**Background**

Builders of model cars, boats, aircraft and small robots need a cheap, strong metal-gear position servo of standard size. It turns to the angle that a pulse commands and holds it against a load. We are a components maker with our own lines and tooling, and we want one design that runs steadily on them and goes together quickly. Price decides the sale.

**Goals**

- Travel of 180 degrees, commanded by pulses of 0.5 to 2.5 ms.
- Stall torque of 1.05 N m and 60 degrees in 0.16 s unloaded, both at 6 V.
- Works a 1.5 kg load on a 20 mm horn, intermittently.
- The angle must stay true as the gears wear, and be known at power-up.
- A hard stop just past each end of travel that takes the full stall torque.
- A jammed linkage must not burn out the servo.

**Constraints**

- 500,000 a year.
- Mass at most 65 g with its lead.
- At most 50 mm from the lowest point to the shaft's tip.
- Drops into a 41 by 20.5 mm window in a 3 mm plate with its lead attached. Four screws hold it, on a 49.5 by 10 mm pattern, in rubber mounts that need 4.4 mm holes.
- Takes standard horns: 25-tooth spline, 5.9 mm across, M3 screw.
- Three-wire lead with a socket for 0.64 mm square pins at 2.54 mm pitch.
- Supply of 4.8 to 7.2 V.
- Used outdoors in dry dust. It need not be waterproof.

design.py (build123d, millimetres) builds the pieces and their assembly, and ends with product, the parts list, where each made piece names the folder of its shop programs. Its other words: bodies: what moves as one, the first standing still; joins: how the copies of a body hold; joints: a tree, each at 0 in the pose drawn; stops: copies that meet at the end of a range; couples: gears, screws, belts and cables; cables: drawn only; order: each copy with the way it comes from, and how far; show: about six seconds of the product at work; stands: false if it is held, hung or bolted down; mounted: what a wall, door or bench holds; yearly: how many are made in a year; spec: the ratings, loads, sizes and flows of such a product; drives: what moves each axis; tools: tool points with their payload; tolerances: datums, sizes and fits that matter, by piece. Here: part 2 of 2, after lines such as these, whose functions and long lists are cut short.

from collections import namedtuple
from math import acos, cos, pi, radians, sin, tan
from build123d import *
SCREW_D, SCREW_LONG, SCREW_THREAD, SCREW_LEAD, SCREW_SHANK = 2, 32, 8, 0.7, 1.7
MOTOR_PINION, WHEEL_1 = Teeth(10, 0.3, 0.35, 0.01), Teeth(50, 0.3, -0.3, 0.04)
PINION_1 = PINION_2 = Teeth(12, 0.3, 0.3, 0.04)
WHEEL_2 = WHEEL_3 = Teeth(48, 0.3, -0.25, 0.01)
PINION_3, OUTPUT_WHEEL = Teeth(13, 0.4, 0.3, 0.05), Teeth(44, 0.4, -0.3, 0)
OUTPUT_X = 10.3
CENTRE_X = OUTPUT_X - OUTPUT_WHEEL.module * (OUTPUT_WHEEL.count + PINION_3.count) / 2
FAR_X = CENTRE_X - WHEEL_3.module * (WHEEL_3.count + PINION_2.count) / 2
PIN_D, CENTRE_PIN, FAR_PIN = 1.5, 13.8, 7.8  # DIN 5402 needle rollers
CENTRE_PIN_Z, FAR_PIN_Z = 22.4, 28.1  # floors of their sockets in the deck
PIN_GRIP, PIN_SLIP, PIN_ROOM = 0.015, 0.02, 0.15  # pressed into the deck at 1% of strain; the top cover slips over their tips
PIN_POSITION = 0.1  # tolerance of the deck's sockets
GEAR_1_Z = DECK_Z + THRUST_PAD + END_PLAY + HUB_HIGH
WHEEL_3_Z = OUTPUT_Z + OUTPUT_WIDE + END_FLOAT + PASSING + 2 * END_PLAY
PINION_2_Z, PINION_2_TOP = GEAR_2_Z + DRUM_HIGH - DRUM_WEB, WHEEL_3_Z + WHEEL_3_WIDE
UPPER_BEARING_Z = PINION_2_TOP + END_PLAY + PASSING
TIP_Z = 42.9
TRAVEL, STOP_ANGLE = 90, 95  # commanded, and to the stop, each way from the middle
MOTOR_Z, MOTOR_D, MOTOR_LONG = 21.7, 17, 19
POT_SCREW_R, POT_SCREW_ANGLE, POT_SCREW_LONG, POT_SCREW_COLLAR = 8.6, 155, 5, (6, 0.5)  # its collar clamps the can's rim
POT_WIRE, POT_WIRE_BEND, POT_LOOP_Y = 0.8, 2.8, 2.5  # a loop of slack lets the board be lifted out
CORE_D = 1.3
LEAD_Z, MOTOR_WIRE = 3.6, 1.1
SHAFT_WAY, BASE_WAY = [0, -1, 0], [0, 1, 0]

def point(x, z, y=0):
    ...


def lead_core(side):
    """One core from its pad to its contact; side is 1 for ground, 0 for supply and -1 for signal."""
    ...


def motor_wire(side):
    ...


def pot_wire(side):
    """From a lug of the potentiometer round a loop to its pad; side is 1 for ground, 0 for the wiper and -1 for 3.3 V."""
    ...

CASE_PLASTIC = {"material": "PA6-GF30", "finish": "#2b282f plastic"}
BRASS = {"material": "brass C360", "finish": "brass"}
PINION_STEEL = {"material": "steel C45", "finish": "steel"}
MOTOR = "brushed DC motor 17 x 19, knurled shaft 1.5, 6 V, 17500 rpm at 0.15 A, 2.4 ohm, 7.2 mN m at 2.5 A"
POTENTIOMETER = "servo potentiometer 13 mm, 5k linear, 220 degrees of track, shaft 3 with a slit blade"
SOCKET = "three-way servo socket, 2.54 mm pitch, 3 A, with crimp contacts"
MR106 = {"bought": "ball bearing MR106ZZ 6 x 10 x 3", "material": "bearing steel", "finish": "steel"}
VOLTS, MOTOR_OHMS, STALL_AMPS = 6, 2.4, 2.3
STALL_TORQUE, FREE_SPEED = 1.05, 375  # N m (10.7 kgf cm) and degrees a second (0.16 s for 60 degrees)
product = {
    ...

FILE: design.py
    "pieces": {
        "Middle case": {"folder": "middle_case", **CASE_PLASTIC},
        "Top cover": {"folder": "top_cover", **CASE_PLASTIC},
        "Bottom cover": {"folder": "bottom_cover", **CASE_PLASTIC},
        "Label": {"folder": "label", "material": "PET", "finish": "#a88f62 plastic"},
        "Grommet": {"folder": "grommet", "material": "TPE", "finish": "black rubber"},
        "Output gear": {"folder": "output_gear", **BRASS},
        "Third wheel": {"folder": "wheel_3", **BRASS},
        "Third pinion": {"folder": "pinion_3", **PINION_STEEL},
        "Second wheel": {"folder": "wheel_2", **BRASS},
        "Second pinion": {"folder": "pinion_2", **PINION_STEEL},
        "First wheel": {"folder": "wheel_1", "material": "brass C260", "finish": "brass"},
        "First pinion": {"folder": "pinion_1", **PINION_STEEL},
        "Motor pinion": {"folder": "motor_pinion", **BRASS},
        "Control board": {"folder": "control_board", "material": "FR4", "finish": "green plastic"},
        "Motor can": {"bought": MOTOR, "material": "steel", "finish": "zinc steel", "grams": 12.5},
        "Motor rotor": {"bought": MOTOR, "material": "steel", "finish": "copper", "grams": 4.5},
        "Potentiometer body": {"bought": POTENTIOMETER, "material": "steel", "finish": "zinc steel", "grams": 1.2},
        "Potentiometer shaft": {"bought": POTENTIOMETER, "material": "acetal (POM)", "finish": "white plastic", "grams": 0.3},
        "Potentiometer screw": {"bought": "thread-forming collar-head screw 2 x 5, collar 6, cross recess", "material": "steel", "finish": "nickel", "grams": 0.27,
                                "threads": [{"male": True, "d": SCREW_D, "pitch": -SCREW_LEAD, "from": [0, 0, 0], "to": [0, 0, -POT_SCREW_LONG]}]},
        "Upper bearing inner ring": {**MR106, "grams": 0.25},
        "Upper bearing outer ring": {**MR106, "grams": 0.45},
        "Lower bearing inner ring": {**MR106, "grams": 0.25},
        "Lower bearing outer ring": {**MR106, "grams": 0.45},
        "Centre pin": {"bought": "hardened and ground pin, DIN 5402 needle roller 1.5 x 13.8", "material": "hardened steel", "finish": "steel", "grams": 0.19},
        "Far pin": {"bought": "hardened and ground pin, DIN 5402 needle roller 1.5 x 7.8", "material": "hardened steel", "finish": "steel", "grams": 0.11},
        "Stop pin": {"bought": "hardened and ground pin, DIN 5402 needle roller 1.5 x 6.8", "material": "hardened steel", "finish": "steel", "grams": 0.09},
        "Case screw": {"bought": "thread-forming pan-head screw 2 x 32, cross recess", "material": "steel", "finish": "nickel", "grams": 0.68,
                       "threads": [{"male": True, "d": SCREW_D, "pitch": -SCREW_LEAD, "from": [0, 0, SCREW_THREAD - SCREW_LONG], "to": [0, 0, -SCREW_LONG]}]},
        "Socket housing": {"bought": SOCKET, "material": "PA6", "finish": "#2b282f plastic", "grams": 0.2},
        "Socket contact": {"bought": SOCKET, "material": "phosphor bronze", "finish": "tin", "grams": 0.07},
    },
    "bodies": {
        "case": ["Middle case-1"],
        "output": ["Output gear-1", "Stop pin-1", "Potentiometer shaft-1", "Upper bearing inner ring-1", "Lower bearing outer ring-1"],
        "gear 3": ["Third wheel-1", "Third pinion-1"],
        "gear 2": ["Second wheel-1", "Second pinion-1"],
        "gear 1": ["First wheel-1", "First pinion-1"],
        "rotor": ["Motor rotor-1", "Motor pinion-1"],
    },
    "joins": [
        ["First pinion-1", "First wheel-1", "press"],
        ["Second pinion-1", "Second wheel-1", "press"],
        ["Third pinion-1", "Third wheel-1", "press"],
        ["Motor pinion-1", "Motor rotor-1", "press"],
        ["Stop pin-1", "Output gear-1", "press"],
        ["Lower bearing outer ring-1", "Output gear-1", "press"],
        ["Upper bearing outer ring-1", "Top cover-1", "press"],
        ["Centre pin-1", "Middle case-1", "press"],
        ["Far pin-1", "Middle case-1", "press"],
        ["Motor can-1", "Middle case-1", "glue"],
        ["Label-1", "Top cover-1", "glue"],
    ],
    "joints": [
        {"name": "output", "type": "hinge", "on": "case", "moves": "output", "at": point(OUTPUT_X, UPPER_BEARING_Z), "axis": SHAFT_WAY, "range": [-STOP_ANGLE, STOP_ANGLE]},
        *[
            {"name": name, "type": "hinge", "on": "case", "moves": name, "at": point(x, z), "axis": SHAFT_WAY}
            for name, x, z in (("gear 3", CENTRE_X, WHEEL_3_Z), ("gear 2", FAR_X, PINION_2_Z), ("gear 1", CENTRE_X, GEAR_1_Z), ("rotor", FAR_X, MOTOR_Z))
        ],
    ],
    "stops": [{"joint": "output", "at": side * STOP_ANGLE, "between": ["Stop pin-1", "Top cover-1"]} for side in (-1, 1)],
    "couples": [
        {"follows": "gear 3", "drive": "output", "ratio": -OUTPUT_WHEEL.count / PINION_3.count, "between": ["Third pinion-1", "Output gear-1"]},
        {"follows": "gear 2", "drive": "gear 3", "ratio": -WHEEL_3.count / PINION_2.count, "between": ["Second pinion-1", "Third wheel-1"]},
        {"follows": "gear 1", "drive": "gear 2", "ratio": -WHEEL_2.count / PINION_1.count, "between": ["First pinion-1", "Second wheel-1"]},
        {"follows": "rotor", "drive": "gear 1", "ratio": -WHEEL_1.count / MOTOR_PINION.count, "between": ["Motor pinion-1", "First wheel-1"]},
    ],
    # The potentiometer's shaft is keyed into the output gear by its blade, and turns with it one to one
    "drives": [{"joint": "output", "by": ["Motor can-1", "Motor rotor-1"], "rated": 0.3, "peak": STALL_TORQUE, "speed": FREE_SPEED, "brake": False}],
    "tools": [{"on": "Output gear-1", "at": point(OUTPUT_X, TIP_Z), "payload_kg": 1.5}],
    # Rails: 4.8 to 7.2 V from the lead's red and brown cores, 0.2 A free and 2.3 A stalled at 6 V; 3.3 V, 6 mA from regulator U2.
    # Motor: H-bridge Q1 to Q4 on the supply rail, through self-resetting fuse F1 and the two red wires. The rated torque is for intermittent duty.
    # Angle: potentiometer RV1 across the 3.3 V rail (yellow and black wires, 0.7 mA); its wiper reaches the converter of controller U1 by the green wire.
    # Command: 50 Hz pulses on the orange core to U1, 1.5 ms for the middle. On target, or without pulses, the bridge shorts the motor.
    # There is no holding brake, fan or stop button.
    "cables": [
        {"d": CORE_D, "finish": "#7d2f26 plastic", "through": lead_core(1)},
        {"d": CORE_D, "finish": "#d0201c plastic", "through": lead_core(0)},
        {"d": CORE_D, "finish": "#f58a32 plastic", "through": lead_core(-1)},
        *[{"d": MOTOR_WIRE, "finish": "red plastic", "through": motor_wire(side)} for side in (-1, 1)],
        *[{"d": POT_WIRE, "finish": f"{colour} plastic", "through": pot_wire(side)} for side, colour in ((-1, "yellow"), (0, "green"), (1, "black"))],
    ],
    "order": [
        {"group": "motor", "steps": [{"put": ["Motor can-1", "Motor rotor-1"]}, {"put": ["Motor pinion-1"], "from": SHAFT_WAY, "travel": 5}]},
        {"group": "gear 1", "steps": [{"put": ["First wheel-1"]}, {"put": ["First pinion-1"], "from": SHAFT_WAY, "travel": 5}]},
        {"group": "gear 2", "steps": [{"put": ["Second wheel-1"]}, {"put": ["Second pinion-1"], "from": SHAFT_WAY, "travel": 5}]},
        {"group": "gear 3", "steps": [{"put": ["Third wheel-1"]}, {"put": ["Third pinion-1"], "from": BASE_WAY, "travel": 5}]},
        {"group": "output", "steps": [
            {"put": ["Output gear-1"]},
            {"put": ["Stop pin-1"], "from": BASE_WAY, "travel": 8},
            {"put": ["Lower bearing inner ring-1", "Lower bearing outer ring-1"], "from": BASE_WAY, "travel": 5},
        ]},
        {"group": "top", "steps": [{"put": ["Top cover-1"]}, {"put": ["Upper bearing inner ring-1", "Upper bearing outer ring-1"], "from": BASE_WAY, "travel": 15}]},
        {"put": ["Middle case-1"]},
        {"put": ["@motor"], "from": BASE_WAY, "travel": 25},
        {"put": ["Potentiometer body-1", "Potentiometer shaft-1"], "from": BASE_WAY, "travel": 30},
        {"put": ["Potentiometer screw-1"], "from": BASE_WAY, "travel": 20},
        {"put": ["Control board-1"], "from": BASE_WAY, "travel": 10},
        {"put": ["Grommet-1"], "from": BASE_WAY, "travel": 6},
        {"put": ["@gear 1"], "path": [[0.6, 0, 0], [0, -10, 0]]},
        {"put": ["Centre pin-1", "Far pin-1"], "from": SHAFT_WAY, "travel": 12},
        {"put": ["@gear 2"], "from": SHAFT_WAY, "travel": 12},
        {"put": ["@output"], "from": SHAFT_WAY, "travel": 12},
        {"put": ["@gear 3"], "from": SHAFT_WAY, "travel": 18},
        {"put": ["@top"], "from": SHAFT_WAY, "travel": 20},
        {"put": ["Bottom cover-1"], "from": BASE_WAY, "travel": 10},
        {"put": [f"Case screw-{n}" for n in (1, 2, 3, 4)], "from": BASE_WAY, "travel": 35},
        {"put": ["Label-1"], "from": SHAFT_WAY, "travel": 10},
        {"put": ["Socket housing-1", "Socket contact-1", "Socket contact-2", "Socket contact-3"], "from": [0, 0, 1], "travel": 20},
    ],
    "show": [
        {"move": {"output": TRAVEL}, "seconds": 1.2},
        {"move": {"output": -TRAVEL}, "seconds": 2},
        {"move": {"output": -TRAVEL / 3}, "seconds": 0.9},
        {"move": {"output": TRAVEL / 2}, "seconds": 1.1},
        {"move": {"output": 0}, "seconds": 0.8},
    ],
    # The pins' sockets set the gears' centre distances; their core pins are corrected after the first shots
    "tolerances": {
        "Middle case": {"features": [{"at": [x, 0, z + PIN_D], "d": PIN_D - PIN_GRIP, "position": PIN_POSITION} for x, z in ((CENTRE_X, CENTRE_PIN_Z), (FAR_X, FAR_PIN_Z))]},
    },
    "stands": False,
    "mounted": ["Top cover-1"],  # by four screws through its ear slots
    "spec": {"grams": 55, "volts": VOLTS, "watts": round(VOLTS * STALL_AMPS), "mates": [["Output gear-1", "M3"]], "loads": [{"joint": "output", "newton_metres": STALL_TORQUE}]},
}
